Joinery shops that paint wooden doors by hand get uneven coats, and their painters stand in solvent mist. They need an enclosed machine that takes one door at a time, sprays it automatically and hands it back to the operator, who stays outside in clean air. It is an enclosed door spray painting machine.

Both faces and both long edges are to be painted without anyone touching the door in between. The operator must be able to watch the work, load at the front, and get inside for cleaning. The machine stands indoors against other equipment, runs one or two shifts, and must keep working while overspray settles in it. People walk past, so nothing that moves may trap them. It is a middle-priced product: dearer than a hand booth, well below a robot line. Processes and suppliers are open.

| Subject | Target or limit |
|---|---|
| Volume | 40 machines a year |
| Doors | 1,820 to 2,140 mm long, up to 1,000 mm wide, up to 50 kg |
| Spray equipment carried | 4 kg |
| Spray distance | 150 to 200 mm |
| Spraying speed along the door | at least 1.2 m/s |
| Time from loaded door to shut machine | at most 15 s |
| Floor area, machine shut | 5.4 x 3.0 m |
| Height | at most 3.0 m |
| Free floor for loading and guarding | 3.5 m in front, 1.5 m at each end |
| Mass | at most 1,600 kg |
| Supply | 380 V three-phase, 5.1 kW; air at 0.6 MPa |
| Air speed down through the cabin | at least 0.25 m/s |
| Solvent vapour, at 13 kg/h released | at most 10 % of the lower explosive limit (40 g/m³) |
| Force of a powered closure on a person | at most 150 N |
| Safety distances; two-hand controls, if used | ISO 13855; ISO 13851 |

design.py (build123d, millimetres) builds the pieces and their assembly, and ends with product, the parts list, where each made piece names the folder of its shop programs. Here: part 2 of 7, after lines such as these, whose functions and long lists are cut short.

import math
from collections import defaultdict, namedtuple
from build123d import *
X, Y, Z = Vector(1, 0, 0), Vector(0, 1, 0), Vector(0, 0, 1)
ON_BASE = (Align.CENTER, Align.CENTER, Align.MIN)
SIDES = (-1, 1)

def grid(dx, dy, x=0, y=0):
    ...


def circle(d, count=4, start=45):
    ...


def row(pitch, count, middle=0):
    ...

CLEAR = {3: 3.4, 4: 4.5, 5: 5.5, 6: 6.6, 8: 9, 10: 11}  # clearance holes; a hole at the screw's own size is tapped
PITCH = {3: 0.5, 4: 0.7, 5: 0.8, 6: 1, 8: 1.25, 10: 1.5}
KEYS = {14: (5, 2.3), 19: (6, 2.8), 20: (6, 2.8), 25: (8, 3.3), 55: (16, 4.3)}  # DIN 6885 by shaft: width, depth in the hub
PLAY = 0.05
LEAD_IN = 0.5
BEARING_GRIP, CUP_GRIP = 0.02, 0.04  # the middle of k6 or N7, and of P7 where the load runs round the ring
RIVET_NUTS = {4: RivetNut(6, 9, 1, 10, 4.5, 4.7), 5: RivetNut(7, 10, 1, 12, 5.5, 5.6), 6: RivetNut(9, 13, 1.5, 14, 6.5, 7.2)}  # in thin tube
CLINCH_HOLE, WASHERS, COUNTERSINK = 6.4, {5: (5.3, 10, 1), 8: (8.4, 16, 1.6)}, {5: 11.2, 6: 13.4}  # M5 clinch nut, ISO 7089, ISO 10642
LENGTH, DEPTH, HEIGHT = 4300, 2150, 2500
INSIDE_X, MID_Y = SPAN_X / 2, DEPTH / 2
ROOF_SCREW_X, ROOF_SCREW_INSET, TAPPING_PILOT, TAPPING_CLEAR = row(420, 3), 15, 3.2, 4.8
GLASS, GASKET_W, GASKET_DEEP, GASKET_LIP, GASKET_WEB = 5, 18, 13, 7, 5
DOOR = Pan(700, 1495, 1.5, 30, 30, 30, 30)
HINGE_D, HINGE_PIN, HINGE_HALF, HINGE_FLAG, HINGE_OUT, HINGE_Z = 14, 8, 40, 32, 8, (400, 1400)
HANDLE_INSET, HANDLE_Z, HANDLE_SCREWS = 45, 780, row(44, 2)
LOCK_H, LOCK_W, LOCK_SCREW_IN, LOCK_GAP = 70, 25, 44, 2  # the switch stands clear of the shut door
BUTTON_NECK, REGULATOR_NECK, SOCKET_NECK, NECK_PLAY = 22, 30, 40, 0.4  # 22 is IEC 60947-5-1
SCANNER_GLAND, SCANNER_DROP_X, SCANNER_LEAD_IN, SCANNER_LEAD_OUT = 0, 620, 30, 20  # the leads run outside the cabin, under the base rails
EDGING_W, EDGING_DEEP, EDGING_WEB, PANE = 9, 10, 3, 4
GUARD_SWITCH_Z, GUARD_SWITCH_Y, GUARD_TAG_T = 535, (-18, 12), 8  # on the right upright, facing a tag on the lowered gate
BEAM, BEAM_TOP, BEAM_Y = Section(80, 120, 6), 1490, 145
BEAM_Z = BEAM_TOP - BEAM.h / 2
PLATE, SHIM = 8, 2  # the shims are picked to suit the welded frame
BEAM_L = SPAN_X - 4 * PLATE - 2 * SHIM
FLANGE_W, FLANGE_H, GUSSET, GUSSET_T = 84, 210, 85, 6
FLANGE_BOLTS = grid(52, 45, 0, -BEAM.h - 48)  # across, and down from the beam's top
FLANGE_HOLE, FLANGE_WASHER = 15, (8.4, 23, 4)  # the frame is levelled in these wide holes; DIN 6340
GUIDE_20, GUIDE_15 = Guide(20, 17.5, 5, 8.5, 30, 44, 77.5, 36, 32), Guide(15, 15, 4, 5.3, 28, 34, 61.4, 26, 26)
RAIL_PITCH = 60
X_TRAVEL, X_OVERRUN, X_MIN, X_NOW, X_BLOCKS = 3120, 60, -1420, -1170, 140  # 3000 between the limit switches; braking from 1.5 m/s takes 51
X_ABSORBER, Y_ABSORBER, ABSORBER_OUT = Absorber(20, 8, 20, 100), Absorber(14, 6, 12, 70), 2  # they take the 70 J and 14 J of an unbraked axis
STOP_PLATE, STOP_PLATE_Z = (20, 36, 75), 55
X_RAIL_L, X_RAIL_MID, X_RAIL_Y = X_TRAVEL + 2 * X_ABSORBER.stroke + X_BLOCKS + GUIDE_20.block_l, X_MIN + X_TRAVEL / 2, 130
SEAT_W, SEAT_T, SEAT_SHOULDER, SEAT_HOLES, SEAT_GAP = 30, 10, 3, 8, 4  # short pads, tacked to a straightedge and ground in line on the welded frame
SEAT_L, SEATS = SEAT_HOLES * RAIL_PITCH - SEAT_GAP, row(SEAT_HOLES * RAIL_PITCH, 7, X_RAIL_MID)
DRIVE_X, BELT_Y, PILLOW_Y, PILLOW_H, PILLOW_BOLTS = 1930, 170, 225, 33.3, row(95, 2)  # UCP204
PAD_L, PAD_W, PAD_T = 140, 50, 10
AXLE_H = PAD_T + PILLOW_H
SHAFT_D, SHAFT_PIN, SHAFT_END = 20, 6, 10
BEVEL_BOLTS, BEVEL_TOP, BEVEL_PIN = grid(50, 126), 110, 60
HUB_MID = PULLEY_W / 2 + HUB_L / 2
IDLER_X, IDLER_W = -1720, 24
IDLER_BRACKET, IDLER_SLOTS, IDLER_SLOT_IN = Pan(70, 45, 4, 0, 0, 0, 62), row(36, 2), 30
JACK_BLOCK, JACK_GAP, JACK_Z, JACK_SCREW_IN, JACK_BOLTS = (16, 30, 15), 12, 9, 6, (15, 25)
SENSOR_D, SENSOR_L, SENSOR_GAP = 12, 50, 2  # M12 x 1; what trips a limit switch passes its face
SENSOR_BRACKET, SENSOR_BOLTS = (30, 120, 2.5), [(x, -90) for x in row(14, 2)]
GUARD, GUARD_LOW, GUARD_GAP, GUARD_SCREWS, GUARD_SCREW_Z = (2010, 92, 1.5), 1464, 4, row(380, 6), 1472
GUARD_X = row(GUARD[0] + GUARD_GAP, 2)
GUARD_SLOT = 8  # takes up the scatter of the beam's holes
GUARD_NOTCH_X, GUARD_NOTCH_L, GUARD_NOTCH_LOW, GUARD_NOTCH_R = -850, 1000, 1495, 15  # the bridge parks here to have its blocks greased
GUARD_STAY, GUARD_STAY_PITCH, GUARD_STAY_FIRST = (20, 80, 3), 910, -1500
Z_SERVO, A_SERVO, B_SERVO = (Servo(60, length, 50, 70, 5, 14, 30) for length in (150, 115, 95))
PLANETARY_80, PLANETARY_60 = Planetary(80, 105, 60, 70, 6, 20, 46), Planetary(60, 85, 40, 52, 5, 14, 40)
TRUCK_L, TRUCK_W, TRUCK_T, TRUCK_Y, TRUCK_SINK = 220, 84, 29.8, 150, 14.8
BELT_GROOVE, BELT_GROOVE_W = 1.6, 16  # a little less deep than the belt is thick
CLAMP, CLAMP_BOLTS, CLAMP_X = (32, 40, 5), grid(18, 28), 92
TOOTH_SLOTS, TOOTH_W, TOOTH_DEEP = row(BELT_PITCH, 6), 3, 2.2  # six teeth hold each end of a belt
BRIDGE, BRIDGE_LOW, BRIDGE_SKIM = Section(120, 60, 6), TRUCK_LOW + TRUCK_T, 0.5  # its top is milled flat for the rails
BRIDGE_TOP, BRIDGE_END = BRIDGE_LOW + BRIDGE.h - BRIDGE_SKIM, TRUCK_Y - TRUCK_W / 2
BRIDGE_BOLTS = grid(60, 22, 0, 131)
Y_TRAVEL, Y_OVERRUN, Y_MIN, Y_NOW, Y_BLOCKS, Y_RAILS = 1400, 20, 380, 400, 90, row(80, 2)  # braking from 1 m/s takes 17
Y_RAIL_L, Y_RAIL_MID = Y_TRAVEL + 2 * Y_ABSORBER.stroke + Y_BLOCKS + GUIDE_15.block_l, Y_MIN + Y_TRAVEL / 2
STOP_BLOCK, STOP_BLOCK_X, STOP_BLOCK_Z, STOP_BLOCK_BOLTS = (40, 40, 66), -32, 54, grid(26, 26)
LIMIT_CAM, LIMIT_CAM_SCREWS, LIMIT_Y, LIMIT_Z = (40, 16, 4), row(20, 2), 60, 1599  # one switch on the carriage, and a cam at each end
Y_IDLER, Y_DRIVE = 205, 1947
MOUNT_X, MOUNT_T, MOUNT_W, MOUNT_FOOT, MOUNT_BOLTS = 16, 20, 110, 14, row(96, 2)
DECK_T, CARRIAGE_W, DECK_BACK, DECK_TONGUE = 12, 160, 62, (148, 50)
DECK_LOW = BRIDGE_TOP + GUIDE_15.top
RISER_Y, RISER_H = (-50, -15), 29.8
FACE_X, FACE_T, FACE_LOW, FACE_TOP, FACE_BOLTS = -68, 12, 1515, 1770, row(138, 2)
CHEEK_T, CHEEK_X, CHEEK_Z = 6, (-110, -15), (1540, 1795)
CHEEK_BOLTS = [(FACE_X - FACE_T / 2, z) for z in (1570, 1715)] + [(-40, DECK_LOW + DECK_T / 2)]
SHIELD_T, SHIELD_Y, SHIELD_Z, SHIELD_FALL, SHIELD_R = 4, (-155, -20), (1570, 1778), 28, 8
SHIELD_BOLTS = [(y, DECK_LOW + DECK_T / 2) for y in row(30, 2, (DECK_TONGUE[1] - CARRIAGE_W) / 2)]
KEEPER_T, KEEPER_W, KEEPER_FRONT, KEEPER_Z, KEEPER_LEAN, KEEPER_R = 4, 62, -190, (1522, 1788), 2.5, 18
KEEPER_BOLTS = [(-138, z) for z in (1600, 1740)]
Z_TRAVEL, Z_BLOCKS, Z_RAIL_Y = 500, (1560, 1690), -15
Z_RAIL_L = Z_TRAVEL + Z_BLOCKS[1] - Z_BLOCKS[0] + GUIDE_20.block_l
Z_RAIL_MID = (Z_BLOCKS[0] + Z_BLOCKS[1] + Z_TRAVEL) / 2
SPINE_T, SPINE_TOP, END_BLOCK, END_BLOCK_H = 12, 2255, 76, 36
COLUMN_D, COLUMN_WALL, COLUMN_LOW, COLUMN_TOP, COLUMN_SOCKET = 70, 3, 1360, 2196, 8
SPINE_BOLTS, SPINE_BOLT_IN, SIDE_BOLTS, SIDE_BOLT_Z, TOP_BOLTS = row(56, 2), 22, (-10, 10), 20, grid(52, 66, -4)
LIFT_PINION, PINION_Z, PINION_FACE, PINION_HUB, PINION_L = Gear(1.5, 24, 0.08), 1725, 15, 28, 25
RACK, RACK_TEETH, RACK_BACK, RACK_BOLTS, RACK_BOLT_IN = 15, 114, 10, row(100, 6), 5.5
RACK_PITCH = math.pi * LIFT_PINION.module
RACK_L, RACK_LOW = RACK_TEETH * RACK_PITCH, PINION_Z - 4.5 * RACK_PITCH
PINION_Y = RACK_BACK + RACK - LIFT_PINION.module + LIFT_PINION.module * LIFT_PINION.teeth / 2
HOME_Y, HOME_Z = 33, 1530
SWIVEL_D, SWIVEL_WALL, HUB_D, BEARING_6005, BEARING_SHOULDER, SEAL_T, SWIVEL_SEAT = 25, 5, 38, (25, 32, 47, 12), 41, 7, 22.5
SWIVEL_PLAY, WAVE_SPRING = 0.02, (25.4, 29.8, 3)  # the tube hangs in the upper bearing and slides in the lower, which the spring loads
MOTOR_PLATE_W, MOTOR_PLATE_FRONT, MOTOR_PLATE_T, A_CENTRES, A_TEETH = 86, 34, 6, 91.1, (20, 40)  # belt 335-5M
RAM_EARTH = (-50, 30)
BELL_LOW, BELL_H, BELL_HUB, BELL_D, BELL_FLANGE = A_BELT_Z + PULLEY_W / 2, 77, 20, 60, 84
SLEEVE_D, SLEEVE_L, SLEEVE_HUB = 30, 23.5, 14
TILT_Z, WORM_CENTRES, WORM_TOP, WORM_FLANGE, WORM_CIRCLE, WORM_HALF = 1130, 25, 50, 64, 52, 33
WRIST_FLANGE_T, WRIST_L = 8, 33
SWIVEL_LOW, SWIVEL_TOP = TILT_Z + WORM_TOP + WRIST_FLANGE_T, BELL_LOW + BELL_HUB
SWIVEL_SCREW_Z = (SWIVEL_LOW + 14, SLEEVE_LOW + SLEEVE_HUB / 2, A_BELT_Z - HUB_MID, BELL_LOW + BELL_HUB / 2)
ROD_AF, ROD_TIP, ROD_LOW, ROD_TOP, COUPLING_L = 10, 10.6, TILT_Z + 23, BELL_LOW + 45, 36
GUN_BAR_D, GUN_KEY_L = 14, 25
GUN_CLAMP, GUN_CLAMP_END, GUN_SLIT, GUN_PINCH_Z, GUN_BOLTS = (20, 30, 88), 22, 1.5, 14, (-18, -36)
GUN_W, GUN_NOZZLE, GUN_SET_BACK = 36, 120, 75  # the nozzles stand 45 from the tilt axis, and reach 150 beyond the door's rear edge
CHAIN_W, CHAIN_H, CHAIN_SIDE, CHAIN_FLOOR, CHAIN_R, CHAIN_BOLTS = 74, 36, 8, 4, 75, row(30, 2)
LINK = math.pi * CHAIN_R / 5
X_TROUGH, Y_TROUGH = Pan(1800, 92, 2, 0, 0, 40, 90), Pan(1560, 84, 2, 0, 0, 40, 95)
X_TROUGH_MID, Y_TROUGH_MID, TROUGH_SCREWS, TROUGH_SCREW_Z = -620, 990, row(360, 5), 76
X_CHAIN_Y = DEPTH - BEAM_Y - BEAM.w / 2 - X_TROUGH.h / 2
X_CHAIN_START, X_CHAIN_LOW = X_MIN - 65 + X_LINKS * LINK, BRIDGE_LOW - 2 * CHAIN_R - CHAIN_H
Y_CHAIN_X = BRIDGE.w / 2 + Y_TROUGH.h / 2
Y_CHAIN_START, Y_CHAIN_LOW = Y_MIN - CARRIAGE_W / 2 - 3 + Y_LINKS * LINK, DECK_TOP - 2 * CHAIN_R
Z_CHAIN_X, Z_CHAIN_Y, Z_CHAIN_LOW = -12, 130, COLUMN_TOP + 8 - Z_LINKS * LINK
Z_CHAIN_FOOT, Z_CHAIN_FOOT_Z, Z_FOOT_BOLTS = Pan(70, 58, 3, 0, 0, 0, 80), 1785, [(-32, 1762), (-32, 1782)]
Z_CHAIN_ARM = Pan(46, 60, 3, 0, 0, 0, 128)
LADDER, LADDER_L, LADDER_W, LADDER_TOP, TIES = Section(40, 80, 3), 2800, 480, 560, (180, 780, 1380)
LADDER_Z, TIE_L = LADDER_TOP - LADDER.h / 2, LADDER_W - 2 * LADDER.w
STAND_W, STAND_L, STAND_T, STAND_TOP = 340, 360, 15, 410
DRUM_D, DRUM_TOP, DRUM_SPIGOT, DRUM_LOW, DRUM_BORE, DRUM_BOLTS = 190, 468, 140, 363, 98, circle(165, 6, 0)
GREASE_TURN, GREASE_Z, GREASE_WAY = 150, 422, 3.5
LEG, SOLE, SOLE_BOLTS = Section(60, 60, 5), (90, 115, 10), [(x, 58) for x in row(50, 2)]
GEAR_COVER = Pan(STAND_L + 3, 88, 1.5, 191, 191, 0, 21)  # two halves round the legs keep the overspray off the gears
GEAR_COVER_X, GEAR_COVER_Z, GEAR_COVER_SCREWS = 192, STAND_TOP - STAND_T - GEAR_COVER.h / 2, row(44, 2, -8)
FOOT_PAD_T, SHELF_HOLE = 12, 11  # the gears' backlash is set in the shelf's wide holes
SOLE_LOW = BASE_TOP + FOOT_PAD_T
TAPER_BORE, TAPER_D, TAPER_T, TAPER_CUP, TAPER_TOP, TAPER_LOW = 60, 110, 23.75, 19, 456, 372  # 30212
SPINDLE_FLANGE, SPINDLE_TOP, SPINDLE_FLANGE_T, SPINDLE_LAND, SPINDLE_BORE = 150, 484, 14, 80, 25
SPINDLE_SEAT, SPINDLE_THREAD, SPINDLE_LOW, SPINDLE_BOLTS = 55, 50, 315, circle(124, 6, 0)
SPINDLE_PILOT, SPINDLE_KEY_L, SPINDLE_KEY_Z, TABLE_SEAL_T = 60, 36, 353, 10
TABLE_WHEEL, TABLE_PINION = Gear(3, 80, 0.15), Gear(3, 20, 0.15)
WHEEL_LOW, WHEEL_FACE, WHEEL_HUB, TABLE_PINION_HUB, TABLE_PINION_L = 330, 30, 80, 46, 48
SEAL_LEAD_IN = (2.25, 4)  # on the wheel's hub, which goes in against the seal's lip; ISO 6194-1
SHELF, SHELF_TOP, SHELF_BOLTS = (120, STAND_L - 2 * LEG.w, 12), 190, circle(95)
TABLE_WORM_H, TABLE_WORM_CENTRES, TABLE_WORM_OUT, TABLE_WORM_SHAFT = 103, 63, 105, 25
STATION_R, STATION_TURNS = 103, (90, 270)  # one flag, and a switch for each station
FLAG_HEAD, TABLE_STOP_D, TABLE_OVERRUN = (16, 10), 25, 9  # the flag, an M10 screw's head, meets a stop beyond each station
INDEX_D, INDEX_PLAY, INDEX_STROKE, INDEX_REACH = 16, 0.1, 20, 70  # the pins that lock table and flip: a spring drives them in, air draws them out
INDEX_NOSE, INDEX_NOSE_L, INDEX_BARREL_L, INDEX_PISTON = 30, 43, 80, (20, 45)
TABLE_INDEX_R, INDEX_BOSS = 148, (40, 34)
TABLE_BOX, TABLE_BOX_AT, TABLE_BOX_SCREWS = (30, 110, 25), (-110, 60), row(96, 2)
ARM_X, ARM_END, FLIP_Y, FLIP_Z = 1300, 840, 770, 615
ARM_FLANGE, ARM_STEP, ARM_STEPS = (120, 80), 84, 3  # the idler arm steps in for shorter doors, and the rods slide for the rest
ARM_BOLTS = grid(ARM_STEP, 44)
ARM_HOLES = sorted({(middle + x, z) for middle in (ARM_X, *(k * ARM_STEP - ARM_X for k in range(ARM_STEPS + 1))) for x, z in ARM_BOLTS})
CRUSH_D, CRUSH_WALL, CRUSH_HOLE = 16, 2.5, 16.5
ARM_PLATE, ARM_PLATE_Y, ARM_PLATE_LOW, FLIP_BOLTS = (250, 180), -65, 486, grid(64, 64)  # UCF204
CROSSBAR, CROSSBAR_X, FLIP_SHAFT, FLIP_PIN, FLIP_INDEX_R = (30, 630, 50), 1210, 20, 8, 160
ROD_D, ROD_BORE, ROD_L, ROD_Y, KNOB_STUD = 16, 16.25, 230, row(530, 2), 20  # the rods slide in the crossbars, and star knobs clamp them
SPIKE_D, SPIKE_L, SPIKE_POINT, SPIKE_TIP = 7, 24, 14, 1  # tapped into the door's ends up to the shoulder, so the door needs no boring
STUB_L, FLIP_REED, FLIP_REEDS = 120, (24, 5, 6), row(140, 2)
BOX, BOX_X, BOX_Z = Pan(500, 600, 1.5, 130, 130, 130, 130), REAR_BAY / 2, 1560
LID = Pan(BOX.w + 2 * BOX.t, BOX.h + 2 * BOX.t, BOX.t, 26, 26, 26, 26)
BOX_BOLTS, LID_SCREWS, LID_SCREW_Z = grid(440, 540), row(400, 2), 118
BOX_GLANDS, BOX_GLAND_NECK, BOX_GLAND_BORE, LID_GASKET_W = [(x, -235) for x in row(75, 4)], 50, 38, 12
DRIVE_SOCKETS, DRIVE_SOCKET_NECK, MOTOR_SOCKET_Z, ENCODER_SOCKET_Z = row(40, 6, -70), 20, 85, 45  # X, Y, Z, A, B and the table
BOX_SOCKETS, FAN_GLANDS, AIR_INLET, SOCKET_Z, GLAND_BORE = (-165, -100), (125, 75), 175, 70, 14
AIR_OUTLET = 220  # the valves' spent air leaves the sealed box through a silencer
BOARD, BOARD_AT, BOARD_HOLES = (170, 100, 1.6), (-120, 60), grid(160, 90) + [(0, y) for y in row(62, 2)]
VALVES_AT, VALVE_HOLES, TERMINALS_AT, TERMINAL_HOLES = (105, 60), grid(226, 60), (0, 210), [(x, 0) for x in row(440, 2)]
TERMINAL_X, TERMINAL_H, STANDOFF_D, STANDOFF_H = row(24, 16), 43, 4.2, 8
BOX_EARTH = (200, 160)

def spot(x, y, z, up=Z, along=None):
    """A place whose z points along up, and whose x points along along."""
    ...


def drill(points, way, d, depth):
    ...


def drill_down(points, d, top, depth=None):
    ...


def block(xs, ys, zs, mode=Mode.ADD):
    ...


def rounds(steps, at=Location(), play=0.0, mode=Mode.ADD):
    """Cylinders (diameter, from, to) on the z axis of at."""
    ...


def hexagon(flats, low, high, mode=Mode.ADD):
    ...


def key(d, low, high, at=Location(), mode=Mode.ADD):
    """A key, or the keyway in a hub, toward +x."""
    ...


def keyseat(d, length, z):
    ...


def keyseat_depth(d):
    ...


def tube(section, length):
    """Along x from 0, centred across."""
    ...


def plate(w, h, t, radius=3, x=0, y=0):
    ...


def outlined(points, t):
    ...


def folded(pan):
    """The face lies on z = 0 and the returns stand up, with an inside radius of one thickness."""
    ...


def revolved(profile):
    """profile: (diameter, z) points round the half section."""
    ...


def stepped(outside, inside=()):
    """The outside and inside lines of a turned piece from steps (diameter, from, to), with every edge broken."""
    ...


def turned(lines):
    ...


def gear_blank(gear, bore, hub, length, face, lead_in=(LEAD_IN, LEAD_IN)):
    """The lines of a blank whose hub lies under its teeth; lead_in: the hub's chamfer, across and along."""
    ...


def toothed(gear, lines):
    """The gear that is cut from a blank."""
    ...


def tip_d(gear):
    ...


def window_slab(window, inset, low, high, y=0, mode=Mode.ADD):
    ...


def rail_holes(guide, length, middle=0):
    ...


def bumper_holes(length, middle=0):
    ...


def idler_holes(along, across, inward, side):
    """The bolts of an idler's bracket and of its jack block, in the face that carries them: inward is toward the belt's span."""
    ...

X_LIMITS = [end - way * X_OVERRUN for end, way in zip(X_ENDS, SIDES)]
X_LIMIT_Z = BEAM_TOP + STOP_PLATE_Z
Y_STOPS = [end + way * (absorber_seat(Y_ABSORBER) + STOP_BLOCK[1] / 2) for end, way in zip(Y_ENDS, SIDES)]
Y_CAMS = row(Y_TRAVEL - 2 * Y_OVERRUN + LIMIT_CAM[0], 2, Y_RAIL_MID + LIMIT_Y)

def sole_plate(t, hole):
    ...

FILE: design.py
# X axis


def rail_beam(rear):
    """x is the cabin's; y runs from the beam's middle, the same way as the cabin's."""
    inward = -1 if rear else 1
    with BuildPart() as beam:
        with Locations((-BEAM_L / 2, 0, 0)):
            add(tube(BEAM, BEAM_L))
        slots, jack = idler_holes(IDLER_X, inward * (BELT_Y - BEAM_Y), 1, -inward)
        drill_down(slots, 6, BEAM.h / 2, BEAM.wall)
        drill_down(jack, 5, BEAM.h / 2, BEAM.wall)
        if rear:
            drill([(x + u, BEAM.w / 2, X_LIMIT_Z + v - BEAM_Z) for x in X_LIMITS for u, v in SENSOR_BOLTS], -Y, 4, BEAM.wall)
            screws = [(X_TROUGH_MID + x, X_CHAIN_LOW - X_TROUGH.t + TROUGH_SCREW_Z) for x in TROUGH_SCREWS]
        else:
            screws = [(middle + x, GUARD_SCREW_Z) for middle in GUARD_X for x in GUARD_SCREWS]
        drill([(x, -BEAM.w / 2, z - BEAM_Z) for x, z in screws], Y, 5, BEAM.wall)
    return beam.part


def make_front_rail_beam():
    return rail_beam(False)


def make_rear_rail_beam():
    return rail_beam(True)


def make_drive_beam():
    length = DEPTH - 2 * BEAM_Y - BEAM.w
    with BuildPart() as beam:
        add(tube(BEAM, length))
        drill_down([(length / 2 + y, x) for x, y in BEVEL_BOLTS], 6, BEAM.h / 2, BEAM.wall)
    return beam.part


def flange_plate(t):
    with BuildPart() as flange:
        add(plate(FLANGE_W, FLANGE_H, t, y=-FLANGE_H / 2))
        drill_down(FLANGE_BOLTS, FLANGE_HOLE, t)
    return flange.part


def make_beam_flange():
    return flange_plate(PLATE)


def make_beam_shim():
    return flange_plate(SHIM)


def make_gusset():
    return outlined([(0, 0), (GUSSET, 0), (GUSSET, 12), (12, GUSSET), (0, GUSSET)], GUSSET_T)


def make_rail_seat():
    with BuildPart() as seat:
        Box(SEAT_L, SEAT_W, SEAT_T, align=ON_BASE)
        block(row(SEAT_L, 2), (-SEAT_W / 2, -GUIDE_20.w / 2), (SEAT_T, SEAT_T + SEAT_SHOULDER))
        drill_down([(x, 0) for x in row(RAIL_PITCH, SEAT_HOLES)], 5, SEAT_T)
    return seat.part


def make_stop_plate():
    with BuildPart() as stop:
        Box(*STOP_PLATE, align=ON_BASE)
        drill([(-STOP_PLATE[0] / 2, 0, STOP_PLATE_Z)], X, X_ABSORBER.d, STOP_PLATE[0])
    return stop.part


def make_bearing_pad():
    with BuildPart() as pad:
        add(plate(PAD_L, PAD_W, PAD_T))
        drill_down([(x, 0) for x in PILLOW_BOLTS], 10, PAD_T)
    return pad.part


def make_rail_guard():
    with BuildPart() as guard:
        add(plate(*GUARD, y=GUARD[1] / 2))
        with BuildSketch():
            with Locations([(x, GUARD_SCREW_Z - GUARD_LOW) for x in GUARD_SCREWS]):
                SlotOverall(GUARD_SLOT, CLEAR[5])
        extrude(amount=GUARD[2], mode=Mode.SUBTRACT)
    return guard.part


def make_notched_rail_guard():
    middle, deep = GUARD_NOTCH_X - GUARD_X[0], GUARD_LOW + GUARD[1] - GUARD_NOTCH_LOW
    with BuildPart() as guard:
        add(make_rail_guard())
        block(row(GUARD_NOTCH_L, 2, middle), (GUARD[1] - deep, GUARD[1]), (0, GUARD[2]), Mode.SUBTRACT)
        fillet(guard.edges(Select.LAST).filter_by(Axis.Z), GUARD_NOTCH_R)
    return guard.part


def make_guard_stay():
    return plate(*GUARD_STAY)


def make_cross_shaft():
    belts = MID_Y - BELT_Y
    with BuildPart() as shaft:
        rounds([(SHAFT_D, -belts - SHAFT_END, belts + SHAFT_END)])
        drill([(SHAFT_D / 2, 0, z) for z in (HUB_MID - belts, BEVEL_PIN, belts - HUB_MID)], -X, SHAFT_PIN, SHAFT_D)
    return shaft.part


def make_idler_bracket():
    pan = IDLER_BRACKET
    with BuildPart() as bracket:
        add(folded(pan))
        with BuildSketch():
            with Locations(*[(x, pan.h / 2 - IDLER_SLOT_IN) for x in IDLER_SLOTS]):
                SlotOverall(20, CLEAR[6])
        extrude(amount=pan.t, mode=Mode.SUBTRACT)
        drill([(0, pan.h / 2, AXLE_H)], -Y, CLEAR[10], pan.t)
    return bracket.part


def make_jack_block():
    long, wide, high = JACK_BLOCK
    with BuildPart() as jack:
        block((-long / 2, long / 2), (-wide, 0), (0, high))
        drill([(-long / 2, -JACK_SCREW_IN, JACK_Z)], X, 6, long)
        drill_down([(0, -y) for y in JACK_BOLTS], CLEAR[5], high)
    return jack.part


def make_sensor_bracket():
    wide, high, t = SENSOR_BRACKET
    with BuildPart() as bracket:
        add(plate(*SENSOR_BRACKET, y=(wide - high) / 2))
        drill_down(SENSOR_BOLTS, CLEAR[4], t)
        drill_down([(0, 0)], SENSOR_D, t)
    return bracket.part


def trough(pan, chain_x):
    with BuildPart() as piece:
        add(folded(pan))
        drill([(x, pan.h / 2, TROUGH_SCREW_Z) for x in TROUGH_SCREWS], -Y, CLEAR[5], pan.t)
        drill_down([(chain_x, y) for y in CHAIN_BOLTS], CLINCH_HOLE, pan.t)
    return piece.part


def make_x_trough():
    return trough(X_TROUGH, X_CHAIN_START - LINK / 2 - X_TROUGH_MID)


def make_y_trough():
    return trough(Y_TROUGH, Y_CHAIN_START - LINK / 2 - Y_TROUGH_MID)


# Bridge and carriage

TRUCK_BLOCK_BOLTS = [p for x in row(X_BLOCKS, 2) for p in grid(GUIDE_20.holes_l, GUIDE_20.holes_w, x, X_RAIL_Y - TRUCK_Y)]
TRUCK_CLAMP_BOLTS = [(x + s * CLAMP_X, y + BELT_Y - TRUCK_Y) for s in SIDES for x, y in CLAMP_BOLTS]
DECK_BOLTS = [p for x in Y_RAILS for y in row(Y_BLOCKS, 2) for p in grid(GUIDE_15.holes_w, GUIDE_15.holes_l, x, y)]
RISER_BOLTS = [(y, middle + x) for middle in RISER_Y for x, y in CLAMP_BOLTS]
FACE_BLOCK_BOLTS = [p for z in Z_BLOCKS for p in grid(GUIDE_20.holes_w, GUIDE_20.holes_l, Z_RAIL_Y, z)]


TRUCK_TEETH = [(s * CLAMP_X + x, BELT_Y - TRUCK_Y) for s in SIDES for x in TOOTH_SLOTS]


def tooth_slots(points, top):
    with BuildSketch(Plane.XY.offset(top)) as slots:
        with Locations(*points):
            SlotCenterToCenter(BELT_GROOVE_W, TOOTH_W, rotation=90)
    extrude(slots.sketch, amount=-BELT_GROOVE - TOOTH_DEEP, mode=Mode.SUBTRACT)


def make_truck():
    with BuildPart() as truck:
        Box(TRUCK_L, TRUCK_W, TRUCK_T, align=ON_BASE)
        block(row(TRUCK_L, 2), row(BELT_GROOVE_W, 2, BELT_Y - TRUCK_Y), (TRUCK_T - BELT_GROOVE, TRUCK_T), Mode.SUBTRACT)
        tooth_slots(TRUCK_TEETH, TRUCK_T)
        with Locations(*[(x, y, TRUCK_T) for x, y in TRUCK_BLOCK_BOLTS]):
            CounterBoreHole(CLEAR[5] / 2, 5, TRUCK_SINK)
        drill_down([(x, y - TRUCK_Y) for x, y in BRIDGE_BOLTS], 6, TRUCK_T, 18)
        drill_down(TRUCK_CLAMP_BOLTS, 4, TRUCK_T, 12)
    return truck.part


def make_belt_clamp():
    with BuildPart() as clamp:
        add(plate(*CLAMP))
        drill_down(CLAMP_BOLTS, CLEAR[4], CLAMP[2])
    return clamp.part


def make_bridge():
    """x runs along the cabin's y from its front, and y against the cabin's x."""
    top = lambda points, d: drill_down([(y, -x) for x, y in points], d, BRIDGE.h / 2, BRIDGE.wall)
    with BuildPart() as bridge:
        with Locations((BRIDGE_END, 0, 0)):
            add(tube(BRIDGE, DEPTH - 2 * BRIDGE_END))
        block((0, DEPTH), row(BRIDGE.w, 2), (BRIDGE.h / 2 - BRIDGE_SKIM, BRIDGE.h / 2), Mode.SUBTRACT)
        bolts = [(x, end) for x, y in BRIDGE_BOLTS for end in (y, DEPTH - y)]
        drill([(y, -x, -BRIDGE.h / 2) for x, y in bolts], Z, CLEAR[6], BRIDGE.wall)
        top(bolts, 11)  # the screws pass through, and clamp the lower wall alone
        top([(x, y) for x in Y_RAILS for y in rail_holes(GUIDE_15, Y_RAIL_L, Y_RAIL_MID)], 4)
        top([(STOP_BLOCK_X + u, y + v) for y in Y_STOPS for u, v in STOP_BLOCK_BOLTS], 6)
        drill([(y + k, BRIDGE.w / 2, LIMIT_Z - BRIDGE_LOW - BRIDGE.h / 2) for y in Y_CAMS for k in LIMIT_CAM_SCREWS], -Y, 5, BRIDGE.wall)
        top([(MOUNT_X + MOUNT_T / 2, Y_DRIVE + y) for y in MOUNT_BOLTS], 6)
        for points, d in zip(idler_holes(Y_IDLER, 0, 1, 1), (6, 5)):
            top([(x, y) for y, x in points], d)
        screw_z = Y_CHAIN_LOW - Y_TROUGH.t + TROUGH_SCREW_Z - BRIDGE_LOW - BRIDGE.h / 2
        drill([(Y_TROUGH_MID + y, -BRIDGE.w / 2, screw_z) for y in TROUGH_SCREWS], Y, 5, BRIDGE.wall)
        drill([(X_CHAIN_Y + y, 0, -BRIDGE.h / 2) for y in CHAIN_BOLTS], Z, 5, BRIDGE.wall)
    return bridge.part


def make_stop_block():
    with BuildPart() as stop:
        Box(*STOP_BLOCK, align=ON_BASE)
        drill([(0, -STOP_BLOCK[1] / 2, STOP_BLOCK_Z)], Y, Y_ABSORBER.d, STOP_BLOCK[1])
        drill_down(STOP_BLOCK_BOLTS, CLEAR[6], STOP_BLOCK[2])
    return stop.part


def make_limit_cam():
    with BuildPart() as cam:
        Box(*LIMIT_CAM, align=ON_BASE)
        with Locations(*[(x, 0, LIMIT_CAM[2]) for x in LIMIT_CAM_SCREWS]):
            CounterSinkHole(CLEAR[5] / 2, COUNTERSINK[5] / 2, counter_sink_angle=90)
    return cam.part


def reducer_seat(reducer, x, y, t):
    drill_down([(x, y)], reducer.pilot, t)
    drill_down([(x + u, y + v) for u, v in circle(reducer.circle)], CLEAR[reducer.bolt], t)


def make_y_drive_mount():
    half, top = PLANETARY_80.size / 2, AXLE_H + PLANETARY_80.size / 2
    side = [(MOUNT_W / 2, 0), (MOUNT_W / 2, MOUNT_FOOT), (half, MOUNT_FOOT), (half, top - 10), (half - 10, top)]
    with BuildPart() as mount:
        add(outlined(side + [(-x, y) for x, y in side[::-1]], MOUNT_T))
        reducer_seat(PLANETARY_80, 0, AXLE_H, MOUNT_T)
        drill([(x, MOUNT_FOOT, MOUNT_T / 2) for x in MOUNT_BOLTS], -Y, CLEAR[6], MOUNT_FOOT)
    return mount.part


def make_carriage_deck():
    half, (reach, width) = CARRIAGE_W / 2, DECK_TONGUE
    with BuildPart() as deck:
        add(outlined([(FACE_X, -half), (reach, -half), (reach, width - half), (DECK_BACK, width - half), (DECK_BACK, half), (FACE_X, half)], DECK_T))
        drill_down(DECK_BOLTS, CLEAR[4], DECK_T)
        drill_down(RISER_BOLTS, 4, DECK_T)
        drill_down([(Y_CHAIN_X + x, LINK / 2 - half) for x in CHAIN_BOLTS], 5, DECK_T)
        drill([(FACE_X, y, DECK_T / 2) for y in FACE_BOLTS], X, 6, 16)
        drill([(reach, y, z - DECK_LOW) for y, z in SHIELD_BOLTS], -X, 5, 16)
        for s in SIDES:
            drill([(CHEEK_BOLTS[-1][0], s * half, DECK_T / 2)], -s * Y, 5, 13)
    return deck.part


def make_carriage_shield():
    (front, back), (low, top) = SHIELD_Y, SHIELD_Z
    with BuildPart() as shield:
        add(outlined([(front, low), (back, low), (back, top - SHIELD_FALL), (front, top)], SHIELD_T))
        fillet(shield.edges().filter_by(Axis.Z), SHIELD_R)
        drill_down(SHIELD_BOLTS + KEEPER_BOLTS, CLEAR[5], SHIELD_T)
    return shield.part


def make_chain_keeper():
    (low, top), back = KEEPER_Z, KEEPER_FRONT + KEEPER_W
    lean = (top - low) * math.tan(math.radians(KEEPER_LEAN))
    with BuildPart() as keeper:
        add(outlined([(KEEPER_FRONT, low), (back, low), (back + lean, top), (KEEPER_FRONT + lean, top)], KEEPER_T))
        fillet(keeper.edges().filter_by(Axis.Z), KEEPER_R)
        drill_down(KEEPER_BOLTS, 5, KEEPER_T)
    return keeper.part


def make_belt_riser():
    with BuildPart() as riser:
        Box(CLAMP[0], CLAMP[1], RISER_H, align=ON_BASE)
        block(row(CLAMP[0], 2), row(BELT_GROOVE_W, 2), (RISER_H - BELT_GROOVE, RISER_H), Mode.SUBTRACT)
        tooth_slots([(x, 0) for x in TOOTH_SLOTS], RISER_H)
        drill_down(CLAMP_BOLTS, CLEAR[4], RISER_H)
    return riser.part

def make_lift_plate():
    """x runs along the cabin's y, and y up from its lower edge."""
    low = lambda points: [(y, z - FACE_LOW) for y, z in points]
    with BuildPart() as face:
        add(plate(CARRIAGE_W, FACE_TOP - FACE_LOW, FACE_T, 0, y=(FACE_TOP - FACE_LOW) / 2))
        reducer_seat(PLANETARY_60, PINION_Y, PINION_Z - FACE_LOW, FACE_T)
        drill_down(low(FACE_BLOCK_BOLTS), CLEAR[5], FACE_T)
        drill_down(low([(y, DECK_LOW + DECK_T / 2) for y in FACE_BOLTS]), CLEAR[6], FACE_T)
        drill_down(low([(HOME_Y, HOME_Z), (LIMIT_Y, LIMIT_Z)]), SENSOR_D, FACE_T)
        for s in SIDES:
            drill([(s * CARRIAGE_W / 2, z - FACE_LOW, FACE_T / 2) for x, z in CHEEK_BOLTS[:2]], -s * X, 5, 13)
    return face.part


def make_cheek():
    (front, back), (low, top) = CHEEK_X, CHEEK_Z
    with BuildPart() as cheek:
        add(outlined([(front, low), (FACE_X + 2, low), (FACE_X + 2, DECK_LOW - 2), (back, DECK_LOW - 2), (back, top), (front, top)], CHEEK_T))
        fillet(cheek.edges().filter_by(Axis.Z).group_by(Axis.Y)[-1], 10)
        drill_down(CHEEK_BOLTS, CLEAR[5], CHEEK_T)
        drill_down([(Z_CHAIN_X + x, z) for x, z in Z_FOOT_BOLTS], 5, CHEEK_T)
    return cheek.part


def make_z_chain_foot():
    pan = Z_CHAIN_FOOT
    with BuildPart() as foot:
        add(folded(pan))
        drill_down([(z - Z_CHAIN_FOOT_Z, pan.h / 2 - pan.t + x) for x, z in Z_FOOT_BOLTS], CLEAR[5], pan.t)
        drill([(Z_CHAIN_LOW + LINK / 2 - Z_CHAIN_FOOT_Z, pan.h / 2, Z_CHAIN_Y - CARRIAGE_W / 2 - CHEEK_T + y) for y in CHAIN_BOLTS], -Y, CLINCH_HOLE, pan.t)
    return foot.part


# Column and wrist


def make_z_chain_arm():
    pan = Z_CHAIN_ARM
    with BuildPart() as arm:
        add(folded(pan))
        drill_down([(SIDE_BOLT_Z - pan.w / 2, pan.h / 2 - pan.t - END_BLOCK / 2 - x) for x in SIDE_BOLTS], CLEAR[5], pan.t)
        drill([(LINK / 2 - pan.w / 2, pan.h / 2, Z_CHAIN_Y - END_BLOCK / 2 + y) for y in CHAIN_BOLTS], -Y, CLINCH_HOLE, pan.t)
    return arm.part


def make_column_block():
    """Its outer face lies on z = 0, with the bearing's seat; the column's socket is on top."""
    half = END_BLOCK / 2
    with BuildPart() as piece:
        Box(END_BLOCK, END_BLOCK, END_BLOCK_H, align=ON_BASE)
        rounds([(BEARING_6005[2] - BEARING_GRIP, 0, SWIVEL_SEAT), (BEARING_SHOULDER, 0, END_BLOCK_H), (COLUMN_D + 0.2, END_BLOCK_H - COLUMN_SOCKET, END_BLOCK_H)], mode=Mode.SUBTRACT)
        chamfer(piece.edges().filter_by(GeomType.CIRCLE).group_by(Axis.Z)[0], LEAD_IN)
        drill([(half, y, SPINE_BOLT_IN) for y in SPINE_BOLTS], -X, 6, 16)
        drill([(x, -half, SIDE_BOLT_Z) for x in SIDE_BOLTS], Y, 5, 11)
        drill([(x, y, 0) for x, y in TOP_BOLTS], Z, 5, 14)
    return piece.part


SPINE_BOLT_Z = (COLUMN_LOW + SPINE_BOLT_IN, COLUMN_TOP - SPINE_BOLT_IN)


def make_spine():
    """x runs up from the column's foot, and y against the cabin's y."""
    top = lambda points, d: drill_down([(z - COLUMN_LOW, -y) for y, z in points], d, SPINE_T)
    with BuildPart() as spine:
        block((0, SPINE_TOP - COLUMN_LOW), row(END_BLOCK, 2), (0, SPINE_T))
        top([(Z_RAIL_Y, z) for z in rail_holes(GUIDE_20, Z_RAIL_L, Z_RAIL_MID) + bumper_holes(Z_RAIL_L, Z_RAIL_MID)], 5)
        top([(RACK_BACK + RACK_BOLT_IN, RACK_LOW + RACK_L / 2 + z) for z in RACK_BOLTS], 4)
        top([(HOME_Y, HOME_Z)], 4)
        with Locations(*[(z - COLUMN_LOW, y, SPINE_T) for z in SPINE_BOLT_Z for y in SPINE_BOLTS]):
            CounterSinkHole(CLEAR[6] / 2, COUNTERSINK[6] / 2, counter_sink_angle=90)
    return spine.part


def make_column_tube():
    length = COLUMN_TOP - COLUMN_LOW - 2 * (END_BLOCK_H - COLUMN_SOCKET)
    return revolved([(COLUMN_D - 2 * COLUMN_WALL, 0), (COLUMN_D, 0), (COLUMN_D, length), (COLUMN_D - 2 * COLUMN_WALL, length)])


def make_rack():
    """Along x, with its teeth toward -y and half a tooth at each end."""
    m, slope = LIFT_PINION.module, math.tan(math.radians(20))
    half = RACK_PITCH / 4 + LIFT_PINION.backlash / 2
    gap = [(-half - m * slope, -RACK), (half + m * slope, -RACK), (half - 1.25 * m * slope, 2.25 * m - RACK), (1.25 * m * slope - half, 2.25 * m - RACK)]
    with BuildPart() as rack:
        with BuildSketch():
            Rectangle(RACK_L, RACK, align=(Align.MIN, Align.MAX))
            with Locations(*[((k + 0.5) * RACK_PITCH, 0) for k in range(RACK_TEETH)]):
                Polygon(*gap, align=None, mode=Mode.SUBTRACT)
        extrude(amount=RACK)
        drill_down([(RACK_L / 2 + x, -RACK_BOLT_IN) for x in RACK_BOLTS], CLEAR[4], RACK)
    return rack.part


def pinion(gear, lines, bore, screw):
    with BuildPart() as piece:
        add(toothed(gear, lines))
        key(bore, 0, lines[0][-1][1], mode=Mode.SUBTRACT)
        drill([(0, 0, lines[0][2][1] / 2)], Y, screw, tip_d(gear))
    return piece.part


LIFT_PINION_LINES = gear_blank(LIFT_PINION, PLANETARY_60.shaft, PINION_HUB, PINION_L, PINION_FACE)


def make_lift_pinion():
    return pinion(LIFT_PINION, LIFT_PINION_LINES, PLANETARY_60.shaft, 5)


def make_swivel_motor_plate():
    front, back = MOTOR_PLATE_FRONT, -A_CENTRES - PLANETARY_60.size / 2 - 4
    with BuildPart() as piece:
        add(plate(front - back, MOTOR_PLATE_W, MOTOR_PLATE_T, 8, x=(front + back) / 2))
        reducer_seat(PLANETARY_60, -A_CENTRES, 0, MOTOR_PLATE_T)
        drill_down([(0, 0)], HUB_D + 3, MOTOR_PLATE_T)
        drill_down([RAM_EARTH], 6, MOTOR_PLATE_T)
        with BuildSketch():
            with Locations(*TOP_BOLTS):
                SlotOverall(11, 6)  # tightens the belt
        extrude(amount=MOTOR_PLATE_T, mode=Mode.SUBTRACT)
    return piece.part


def cross_screws(z, d):
    for s in SIDES:
        drill([(0, 0, z)], s * Y, d, HUB_D)


def hub_screws(z):
    """The cones of two countersunk screws fix a hub on the swivel tube without play."""
    sink = (COUNTERSINK[5] - CLEAR[5]) / 2
    cross_screws(z, CLEAR[5])
    with Locations(*[spot(0, s * HUB_D / 2, z, -s * Y) for s in SIDES]):
        Cone(COUNTERSINK[5] / 2, CLEAR[5] / 2, sink, align=ON_BASE, mode=Mode.SUBTRACT)


def make_swivel_tube():
    length = SWIVEL_TOP - SWIVEL_LOW
    with BuildPart() as piece:
        add(turned(stepped([(SWIVEL_D - SWIVEL_PLAY, 0, length)])))
        drill_down([(0, 0)], SWIVEL_D - 2 * SWIVEL_WALL, length)
        for z in SWIVEL_SCREW_Z:
            cross_screws(z - SWIVEL_LOW, 5)
    return piece.part


HUB_BORE = SWIVEL_D + PLAY
SLEEVE_LINES = stepped([(HUB_D, 0, SLEEVE_HUB), (SLEEVE_D, SLEEVE_HUB, SLEEVE_L)], [(HUB_BORE, 0, SLEEVE_L)])
WRIST_LINES = stepped([(WORM_FLANGE, 0, WRIST_FLANGE_T), (HUB_D, WRIST_FLANGE_T, WRIST_L)], [(20, 0, WRIST_FLANGE_T), (HUB_BORE, WRIST_FLANGE_T, WRIST_L)])
BELL_LINES = stepped([(HUB_D, 0, BELL_HUB), (BELL_D, BELL_HUB, BELL_H - 10), (BELL_FLANGE, BELL_H - 10, BELL_H)],
                     [(HUB_BORE, 0, BELL_HUB + 5), (B_SERVO.pilot, BELL_HUB + 5, BELL_H)])
GUN_BAR_HALF = WORM_HALF + GUN_CLAMP[0]
GUN_BAR_LINES = stepped([(GUN_BAR_D, -GUN_BAR_HALF + 1, GUN_BAR_HALF - 1)])


def make_seal_sleeve():
    with BuildPart() as sleeve:
        add(turned(SLEEVE_LINES))
        hub_screws(SLEEVE_HUB / 2)
    return sleeve.part


def make_wrist_flange():
    with BuildPart() as flange:
        add(turned(WRIST_LINES))
        drill_down(circle(WORM_CIRCLE), CLEAR[5], WRIST_FLANGE_T)
        hub_screws(SWIVEL_SCREW_Z[0] - TILT_Z - WORM_TOP)
    return flange.part


def make_motor_bell():
    with BuildPart() as bell:
        add(turned(BELL_LINES))
        drill_down(circle(B_SERVO.circle), B_SERVO.bolt, BELL_H, 10)
        hub_screws(BELL_HUB / 2)
    return bell.part


def make_tilt_rod():
    length, point = ROD_TOP - ROD_LOW, 1
    with BuildPart() as rod:
        hexagon(ROD_AF, 0, length)
        add(revolved([(0, 0), (ROD_TIP, 0), (ROD_TIP + 2 * point, point), (ROD_TIP + 2 * point, length - point), (ROD_TIP, length), (0, length)]), mode=Mode.INTERSECT)
    return rod.part


def make_gun_bar():
    with BuildPart() as bar:
        add(turned(GUN_BAR_LINES))
        keyseat(GUN_BAR_D, GUN_KEY_L, 0)
    return bar.part


def make_gun_clamp():
    """The bar's bore runs along z, the slit opens toward +x, and the gun is screwed on toward -x."""
    thick, wide, long = GUN_CLAMP
    with BuildPart() as clamp:
        block((GUN_CLAMP_END - long, GUN_CLAMP_END), row(wide, 2), row(thick, 2))
        drill_down([(0, 0)], GUN_BAR_D, thick / 2, thick)
        block((0, GUN_CLAMP_END), row(GUN_SLIT, 2), row(thick, 2), Mode.SUBTRACT)
        drill([(GUN_PINCH_Z, wide / 2, 0)], -Y, CLEAR[5], wide / 2)
        drill([(GUN_PINCH_Z, -wide / 2, 0)], Y, 5, wide / 2)
        drill_down([(-GUN_SET_BACK - z, 0) for z in GUN_BOLTS], 5, thick / 2, thick)
    return clamp.part


# Turntable and flip


def make_pedestal_leg():
    foot = SOLE_LOW + SOLE[2]
    with BuildPart() as leg:
        add(tube(LEG, STAND_TOP - STAND_T - foot))
        drill([(GEAR_COVER_Z + z - foot, LEG.w / 2, 0) for z in GEAR_COVER_SCREWS], -Y, 5, LEG.wall)
    return leg.part


def gear_cover_screws(side):
    return [(side * GEAR_COVER.w / 2, y, GEAR_COVER_X - (STAND_W - LEG.w) / 2) for y in GEAR_COVER_SCREWS]


def make_gear_cover():
    with BuildPart() as cover:
        add(folded(GEAR_COVER))
        for s in SIDES:
            drill(gear_cover_screws(s), -s * X, CLEAR[5], GEAR_COVER.t)
    return cover.part


def make_pedestal_sole():
    return sole_plate(SOLE[2], CLEAR[10])


def station(turn):
    return circle(2 * STATION_R, 1, turn)[0]


def make_pedestal_top():
    with BuildPart() as top:
        add(plate(STAND_W, STAND_L, STAND_T, 8))
        drill_down([(0, 0)], DRUM_SPIGOT + 0.4, STAND_T)
        drill_down(DRUM_BOLTS, CLEAR[8], STAND_T)
        drill_down([station(turn) for turn in STATION_TURNS], SENSOR_D, STAND_T)
        drill_down([(0, TABLE_INDEX_R)], INDEX_NOSE + NECK_PLAY, STAND_T)
    return top.part


def make_table_stop():
    with BuildPart() as stop:
        Cylinder(TABLE_STOP_D / 2, STAND_TOP - STAND_T - WHEEL_LOW - WHEEL_FACE - SENSOR_GAP, align=ON_BASE)
    return stop.part


def make_pedestal_shelf():
    with BuildPart() as shelf:
        add(plate(*SHELF))
        drill_down(SHELF_BOLTS, SHELF_HOLE, SHELF[2])
    return shelf.part


CUP_SEATS = (TAPER_LOW + TAPER_T, TAPER_TOP - TAPER_T)
DRUM_LINES = stepped([(DRUM_SPIGOT, DRUM_LOW, STAND_TOP), (DRUM_D, STAND_TOP, DRUM_TOP)],
                     [(TAPER_D - CUP_GRIP, DRUM_LOW, CUP_SEATS[0]), (DRUM_BORE, *CUP_SEATS), (TAPER_D - CUP_GRIP, CUP_SEATS[1], DRUM_TOP)])
SPINDLE_LINES = stepped([(SPINDLE_THREAD, SPINDLE_LOW, WHEEL_LOW + 4), (SPINDLE_SEAT, WHEEL_LOW + 4, TAPER_LOW + 1), (TAPER_BORE + BEARING_GRIP, TAPER_LOW + 1, TAPER_TOP),
                         (SPINDLE_LAND, TAPER_TOP, SPINDLE_TOP - SPINDLE_FLANGE_T), (SPINDLE_FLANGE, SPINDLE_TOP - SPINDLE_FLANGE_T, SPINDLE_TOP),
                         (SPINDLE_PILOT, SPINDLE_TOP, SPINDLE_TOP + PLATE)], [(SPINDLE_BORE, SPINDLE_LOW, SPINDLE_TOP + PLATE)])
WHEEL_LINES = gear_blank(TABLE_WHEEL, SPINDLE_SEAT + PLAY, WHEEL_HUB, TAPER_LOW - WHEEL_LOW, WHEEL_FACE, SEAL_LEAD_IN)
TABLE_PINION_LINES = gear_blank(TABLE_PINION, TABLE_WORM_SHAFT, TABLE_PINION_HUB, TABLE_PINION_L, WHEEL_FACE + 4)
FLAGS = [station(STATION_TURNS[0])]
GREASE_OUT = X.rotate(Axis.Z, GREASE_TURN)
GREASE_POINT = GREASE_OUT * DRUM_D / 2 + Z * GREASE_Z


def make_bearing_drum():
    with BuildPart() as drum:
        add(turned(DRUM_LINES))
        drill([(x, y, STAND_TOP) for x, y in DRUM_BOLTS], Z, 8, 20)
        for d, depth in ((6, 10), (GREASE_WAY, DRUM_D / 2)):
            drill([GREASE_POINT], -GREASE_OUT, d, depth)
    return drum.part


def make_table_spindle():
    with BuildPart() as spindle:
        add(turned(SPINDLE_LINES))
        keyseat(SPINDLE_SEAT, SPINDLE_KEY_L, SPINDLE_KEY_Z)
        drill_down(SPINDLE_BOLTS, 10, SPINDLE_TOP, SPINDLE_FLANGE_T)
    return spindle.part


def make_table_wheel():
    """It stands upside down in the machine, with its hub against the lower bearing."""
    with BuildPart() as wheel:
        add(toothed(TABLE_WHEEL, WHEEL_LINES))
        key(SPINDLE_SEAT, 0, TAPER_LOW - WHEEL_LOW, mode=Mode.SUBTRACT)
        drill([(x, -y, TAPER_LOW - WHEEL_LOW - WHEEL_FACE) for x, y in FLAGS], Z, 10, 24)
    return wheel.part


def make_table_pinion():
    return pinion(TABLE_PINION, TABLE_PINION_LINES, TABLE_WORM_SHAFT, 6)


def make_front_ladder_rail():
    return tube(LADDER, LADDER_L)


def make_rear_ladder_rail():
    with BuildPart() as rail:
        add(tube(LADDER, LADDER_L))
        bolts = [(LADDER_L / 2 + x, LADDER.w / 2, z) for x, z in ARM_HOLES]
        drill(bolts, -Y, CLEAR[10], LADDER.w)
        drill(bolts, -Y, CRUSH_HOLE, LADDER.wall)
    return rail.part


def make_crush_tube():
    """It carries an arm's bolt across the hollow rail."""
    with BuildPart() as piece:
        rounds([(CRUSH_D, 0, LADDER.w - LADDER.wall)])
        drill_down([(0, 0)], CRUSH_D - 2 * CRUSH_WALL, LADDER.w)
    return piece.part


def make_ladder_tie():
    return tube(LADDER, TIE_L)


def make_hub_plate():
    with BuildPart() as hub:
        add(plate(2 * TIES[0] - LADDER.w, TIE_L, PLATE, 8))
        drill_down([(0, 0)], SPINDLE_PILOT + 0.4, PLATE)
        drill_down(SPINDLE_BOLTS, CLEAR[10], PLATE)
        drill_down([(TABLE_BOX_AT[0], TABLE_BOX_AT[1] + y) for y in TABLE_BOX_SCREWS], 4, PLATE)
    return hub.part


def make_index_boss():
    d, height = INDEX_BOSS
    with BuildPart() as boss:
        Cylinder(d / 2, height, align=ON_BASE)
        drill_down([(0, 0)], INDEX_D, height)
    return boss.part


def make_arm():
    return tube(LADDER, ARM_END - LADDER_W / 2 - PLATE)


def make_arm_flange():
    with BuildPart() as flange:
        add(plate(*ARM_FLANGE, PLATE))
        drill_down(ARM_BOLTS, CLEAR[10], PLATE)
    return flange.part


def make_arm_plate():
    with BuildPart() as piece:
        add(plate(*ARM_PLATE, PLATE, 10, ARM_PLATE_Y, ARM_PLATE_LOW + ARM_PLATE[1] / 2 - FLIP_Z))
        drill_down([(0, 0)], FLIP_SHAFT + 10, PLATE)
        drill_down([(-FLIP_INDEX_R, 0)], INDEX_NOSE + NECK_PLAY, PLATE)
        drill_down(FLIP_BOLTS, CLEAR[10], PLATE)
    return piece.part


def make_crossbar():
    thick, long, high = CROSSBAR
    with BuildPart() as bar:
        Box(*CROSSBAR)
        drill([(thick / 2, 0, 0)], -X, FLIP_SHAFT, thick)
        drill([(thick / 2, s * FLIP_INDEX_R, 0) for s in SIDES], -X, INDEX_D, thick)  # one for each face of the door
        drill([(thick / 2, y, 0) for y in ROD_Y], -X, ROD_BORE, thick)
        drill_down([(0, 0)], FLIP_PIN, high / 2, high)
        drill_down([(0, y) for y in ROD_Y], 8, high / 2)
    return bar.part


ROD_LINES = (stepped([(ROD_D, 0, ROD_L - SPIKE_L)])[0] + [(SPIKE_D, ROD_L - SPIKE_L), (SPIKE_D, ROD_L - SPIKE_POINT), (SPIKE_TIP, ROD_L)], [(0, 0), (0, ROD_L)])
STUB_LINES = stepped([(FLIP_SHAFT, 0, STUB_L)])


def make_holding_rod():
    return turned(ROD_LINES)


def make_idler_stub():
    with BuildPart() as stub:
        add(turned(STUB_LINES))
        drill([(FLIP_SHAFT / 2, 0, CROSSBAR[0] / 2)], -X, FLIP_PIN, FLIP_SHAFT)
    return stub.part


# Junction box

STANDOFFS = [(x + u, y + v) for (x, y), holes in ((BOARD_AT, BOARD_HOLES), (VALVES_AT, VALVE_HOLES), (TERMINALS_AT, TERMINAL_HOLES)) for u, v in holes]


def make_junction_box():
    """Its corners are drawn open, and sealed before coating"""
    with BuildPart() as box:
        add(folded(BOX))
        drill_down(BOX_BOLTS, CLEAR[6], BOX.t)
        drill_down(BOX_GLANDS, BOX_GLAND_NECK + NECK_PLAY, BOX.t)
        drill([(-BOX.w / 2, y, z) for y in DRIVE_SOCKETS for z in (MOTOR_SOCKET_Z, ENCODER_SOCKET_Z)], X, DRIVE_SOCKET_NECK + NECK_PLAY, BOX.t)
        drill_down(STANDOFFS, STANDOFF_D, BOX.t)
        drill_down([BOX_EARTH], 6, BOX.t)  # plain, for a clinch stud
        drill([(x, -BOX.h / 2, SOCKET_Z) for x in BOX_SOCKETS], Y, SOCKET_NECK + NECK_PLAY, BOX.t)
        drill([(x, -BOX.h / 2, SOCKET_Z) for x in (*FAN_GLANDS, SCANNER_GLAND, AIR_INLET, AIR_OUTLET)], Y, BUTTON_NECK + NECK_PLAY, BOX.t)
        for s in SIDES:
            drill([(s * BOX.w / 2, y, LID_SCREW_Z) for y in LID_SCREWS], -s * X, TAPPING_PILOT, BOX.t)
    return box.part


def make_junction_lid():
    with BuildPart() as lid:
        add(folded(LID))
        drill_down([(BOX_EARTH[0], -BOX_EARTH[1])], 6, LID.t)  # plain, for a clinch stud
        for s in SIDES:
            drill([(s * LID.w / 2, y, BOX.left + 2 * LID.t - LID_SCREW_Z) for y in LID_SCREWS], -s * X, TAPPING_CLEAR, LID.t)
    return lid.part


def make_interface_board():
    with BuildPart() as board:
        add(plate(*BOARD, 0))
        drill_down(BOARD_HOLES, 3.2, BOARD[2])
    return board.part



HEADS = {"ISO4762": {3: (5.5, 3), 4: (7, 4), 5: (8.5, 5), 6: (10, 6), 8: (13, 8), 10: (16, 10)}, "ISO7380": {4: (7.6, 2.2), 5: (9.5, 2.75), 6: (10.5, 3.3)}}
HEX_KEYS = {3: 2.5, 4: 3, 5: 4, 6: 5, 8: 6, 10: 8}
NUTS = {"ISO4032 M6": (6, 10, 5.2), "ISO7040 M10": (10, 16, 8.4, 3), "ISO4035 M10x1.25": (10, 16, 5)}
LOCK_NUTS = {12: (1, 17, 4), 14: (1.5, 19, 5), 20: (1.5, 24, 5), 22: (1.5, 27, 4), 24: (2, 32, 8), 30: (1.5, 36, 6), 40: (1.5, 46, 5), 50: (1.5, 60, 6)}  # pitch, flats, height
G_1_8, G_PITCH, PORT_DEEP = 9.7, 0.907, 7


def tapped(d, points, way, depth, pitch=None, male=False):
    return [{"male": male, "d": d, "pitch": pitch or PITCH[d], "from": list(p), "to": list(Vector(p) + way * depth)} for p in points]


def nut(d, flats, height, collar=0):
    with BuildPart() as piece:
        hexagon(flats, 0, height)
        if collar:
            rounds([(flats - 1, height, height + collar)])
        drill_down([(0, 0)], d, height + collar)
    return piece.part


def make_fastener(name):
    standard, size = name.split()
    if name in NUTS:
        return nut(*NUTS[name])
    if standard == "ISO7089":
        return washer(*WASHERS[int(size.lstrip("M"))])
    d, length = (float(n) for n in size.lstrip("M").split("x"))
    shank = [(0, -length), (0.78 * d, -length), (d, 0.6 - length)]
    if standard == "ISO2338":
        return revolved([(0, 0), (d - 1.2, 0), (d, 0.6), (d, length - 0.6), (d - 1.2, length), (0, length)])
    if standard == "TAPPING":
        return revolved([(0, -length), (0.8, -length), (d, 3.4 - length), (d, 0), (8, 0), (8, 2), (5.2, 3.5), (0, 3.5)])
    with BuildPart() as screw:
        if standard in HEADS:
            across, top = HEADS[standard][d]
            crown = [(across, 0.9 * top), (0.9 * across, top)] if standard == "ISO4762" else [(across, 0.15 * top), (0.85 * across, 0.55 * top), (0.5 * across, top)]
            add(revolved(shank + [(d, 0), (across, 0), *crown, (0, top)]))
        else:
            across, top = (COUNTERSINK[d] if standard == "ISO10642" else d), 0
            add(revolved(shank + [(d, (d - across) / 2)] * (across > d) + [(across, 0), (0, 0)]))
        hexagon(HEX_KEYS[d] if standard == "ISO4762" else d / 2 if standard == "ISO4026" else 0.62 * d, top - 0.4 * d, top, Mode.SUBTRACT)
    return screw.part


def make_lock_nut(d):
    return nut(d, *LOCK_NUTS[d][1:])


def make_rivet_nut(d):
    """Without the collar that folds out behind the wall"""
    hole, head_d, head, deep, thread, neck = RIVET_NUTS[d]
    return revolved([(d, -deep), (hole - 0.8, -deep), (hole, 0.4 - deep), (hole, 0), (head_d, 0), (head_d, head), (neck, head), (neck, thread - deep), (d, thread - deep)])


def make_star_knob():
    with BuildPart() as knob:
        rounds([(8, -KNOB_STUD, 0), (14, 0, 13)])
        with BuildSketch(Plane.XY.offset(13)):
            Circle(20)
            with PolarLocations(22, 7):
                Circle(6, mode=Mode.SUBTRACT)
        extrude(amount=13)
    return knob.part


def make_clinch_nut():
    return revolved([(5, -0.9), (CLINCH_HOLE, -0.9), (CLINCH_HOLE, 0), (8.7, 0), (8.7, 2), (5, 2)])


def make_key(d, length):
    """As it lies in the keyseat of a shaft on z."""
    width = KEYS[d][0]
    with BuildPart() as piece:
        with BuildSketch(Plane((d / 2 - keyseat_depth(d), 0, 0), Z, X)):
            SlotOverall(length, width)
        extrude(amount=keyseat_depth(d) + KEYS[d][1] - 0.3)
    return piece.part


def ring(bore, d, low, high):
    return revolved([(bore, low), (d, low), (d, high), (bore, high)])


def washer(bore, d, t):
    return ring(bore, d, 0, t)


def slab(w, h, t):
    return plate(w, h, t, 0)


def make_window_gasket(window, t):
    """As it sits once its locking strip has squeezed it onto the sheet and the glass"""
    with BuildPart() as gasket:
        window_slab(window, 0, *row(GASKET_DEEP, 2, t / 2))
        window_slab(window, 0, 0, t, mode=Mode.SUBTRACT)
        window_slab(window, GASKET_LIP, 0, t)
        window_slab(window, GASKET_W, *row(GASKET_DEEP, 2, t / 2), mode=Mode.SUBTRACT)
        add(make_window_glass(window, t), mode=Mode.SUBTRACT)
    return gasket.part


def make_window_glass(window, t):
    with BuildPart() as glass:
        window_slab(window, GASKET_LIP + GASKET_WEB, *row(GLASS, 2, t / 2))
    return glass.part


def make_edging(w, h):
    with BuildPart() as edging:
        Box(w, h, EDGING_DEEP)
        Box(w - 2 * EDGING_W, h - 2 * EDGING_W, EDGING_DEEP, mode=Mode.SUBTRACT)
        add(make_pane(w, h), mode=Mode.SUBTRACT)
    return edging.part


def make_pane(w, h):
    with BuildPart() as pane:
        Box(w - 2 * EDGING_WEB, h - 2 * EDGING_WEB, PANE)
    return pane.part


def make_grommet(hole, bore, wall):
    lip, barb = hole + 4, hole + 2
    return revolved([(bore, -2), (lip, -2), (lip, 0), (hole, 0), (hole, wall), (barb, wall), (hole, wall + 2), (bore, wall + 2)])


def make_hinge_half(upper):
    way = 1 if upper else -1
    with BuildPart() as half:
        rounds([(HINGE_D, *sorted((0, way * HINGE_HALF)))])
        block((HINGE_OUT - 3, HINGE_OUT), (way * 2, way * HINGE_FLAG), (way * 1, way * HINGE_HALF))
        rounds([(HINGE_PIN + 0.1, 0, 32)], mode=Mode.SUBTRACT) if upper else rounds([(HINGE_PIN, 0, 30)])
    return half.part


def make_door_handle():
    with BuildPart() as handle:
        add(plate(28, 66, 8, 8))
        rounds([(16, 8, 34)])
        with Locations((0, 0, 28)):
            add(plate(18, 95, 12, 8, y=-37))
        drill([(0, y, 0) for y in HANDLE_SCREWS], Z, 4, 7)
    return handle.part


def make_door_magnet():
    with BuildPart() as magnet:
        block((-15, HANDLE_INSET - 5), row(LOCK_H, 2), (DOOR.t, DOOR.left))
        drill_down([(0, y) for y in HANDLE_SCREWS], CLEAR[4], DOOR.left)
    return magnet.part


def make_door_switch():
    with BuildPart() as switch:
        block((DOOR.left + LOCK_GAP, DOOR.left + LOCK_GAP + LOCK_W), (-LOCK_W, 0), row(LOCK_H, 2))
        drill([(LOCK_SCREW_IN, 0, z) for z in HANDLE_SCREWS], -Y, CLEAR[4], LOCK_W)
    return switch.part


def make_gate_switch():
    with BuildPart() as switch:
        block(row(LOCK_H, 2), GUARD_SWITCH_Y, (0, LOCK_W))
        drill_down([(x, 0) for x in HANDLE_SCREWS], CLEAR[4], LOCK_W)
    return switch.part
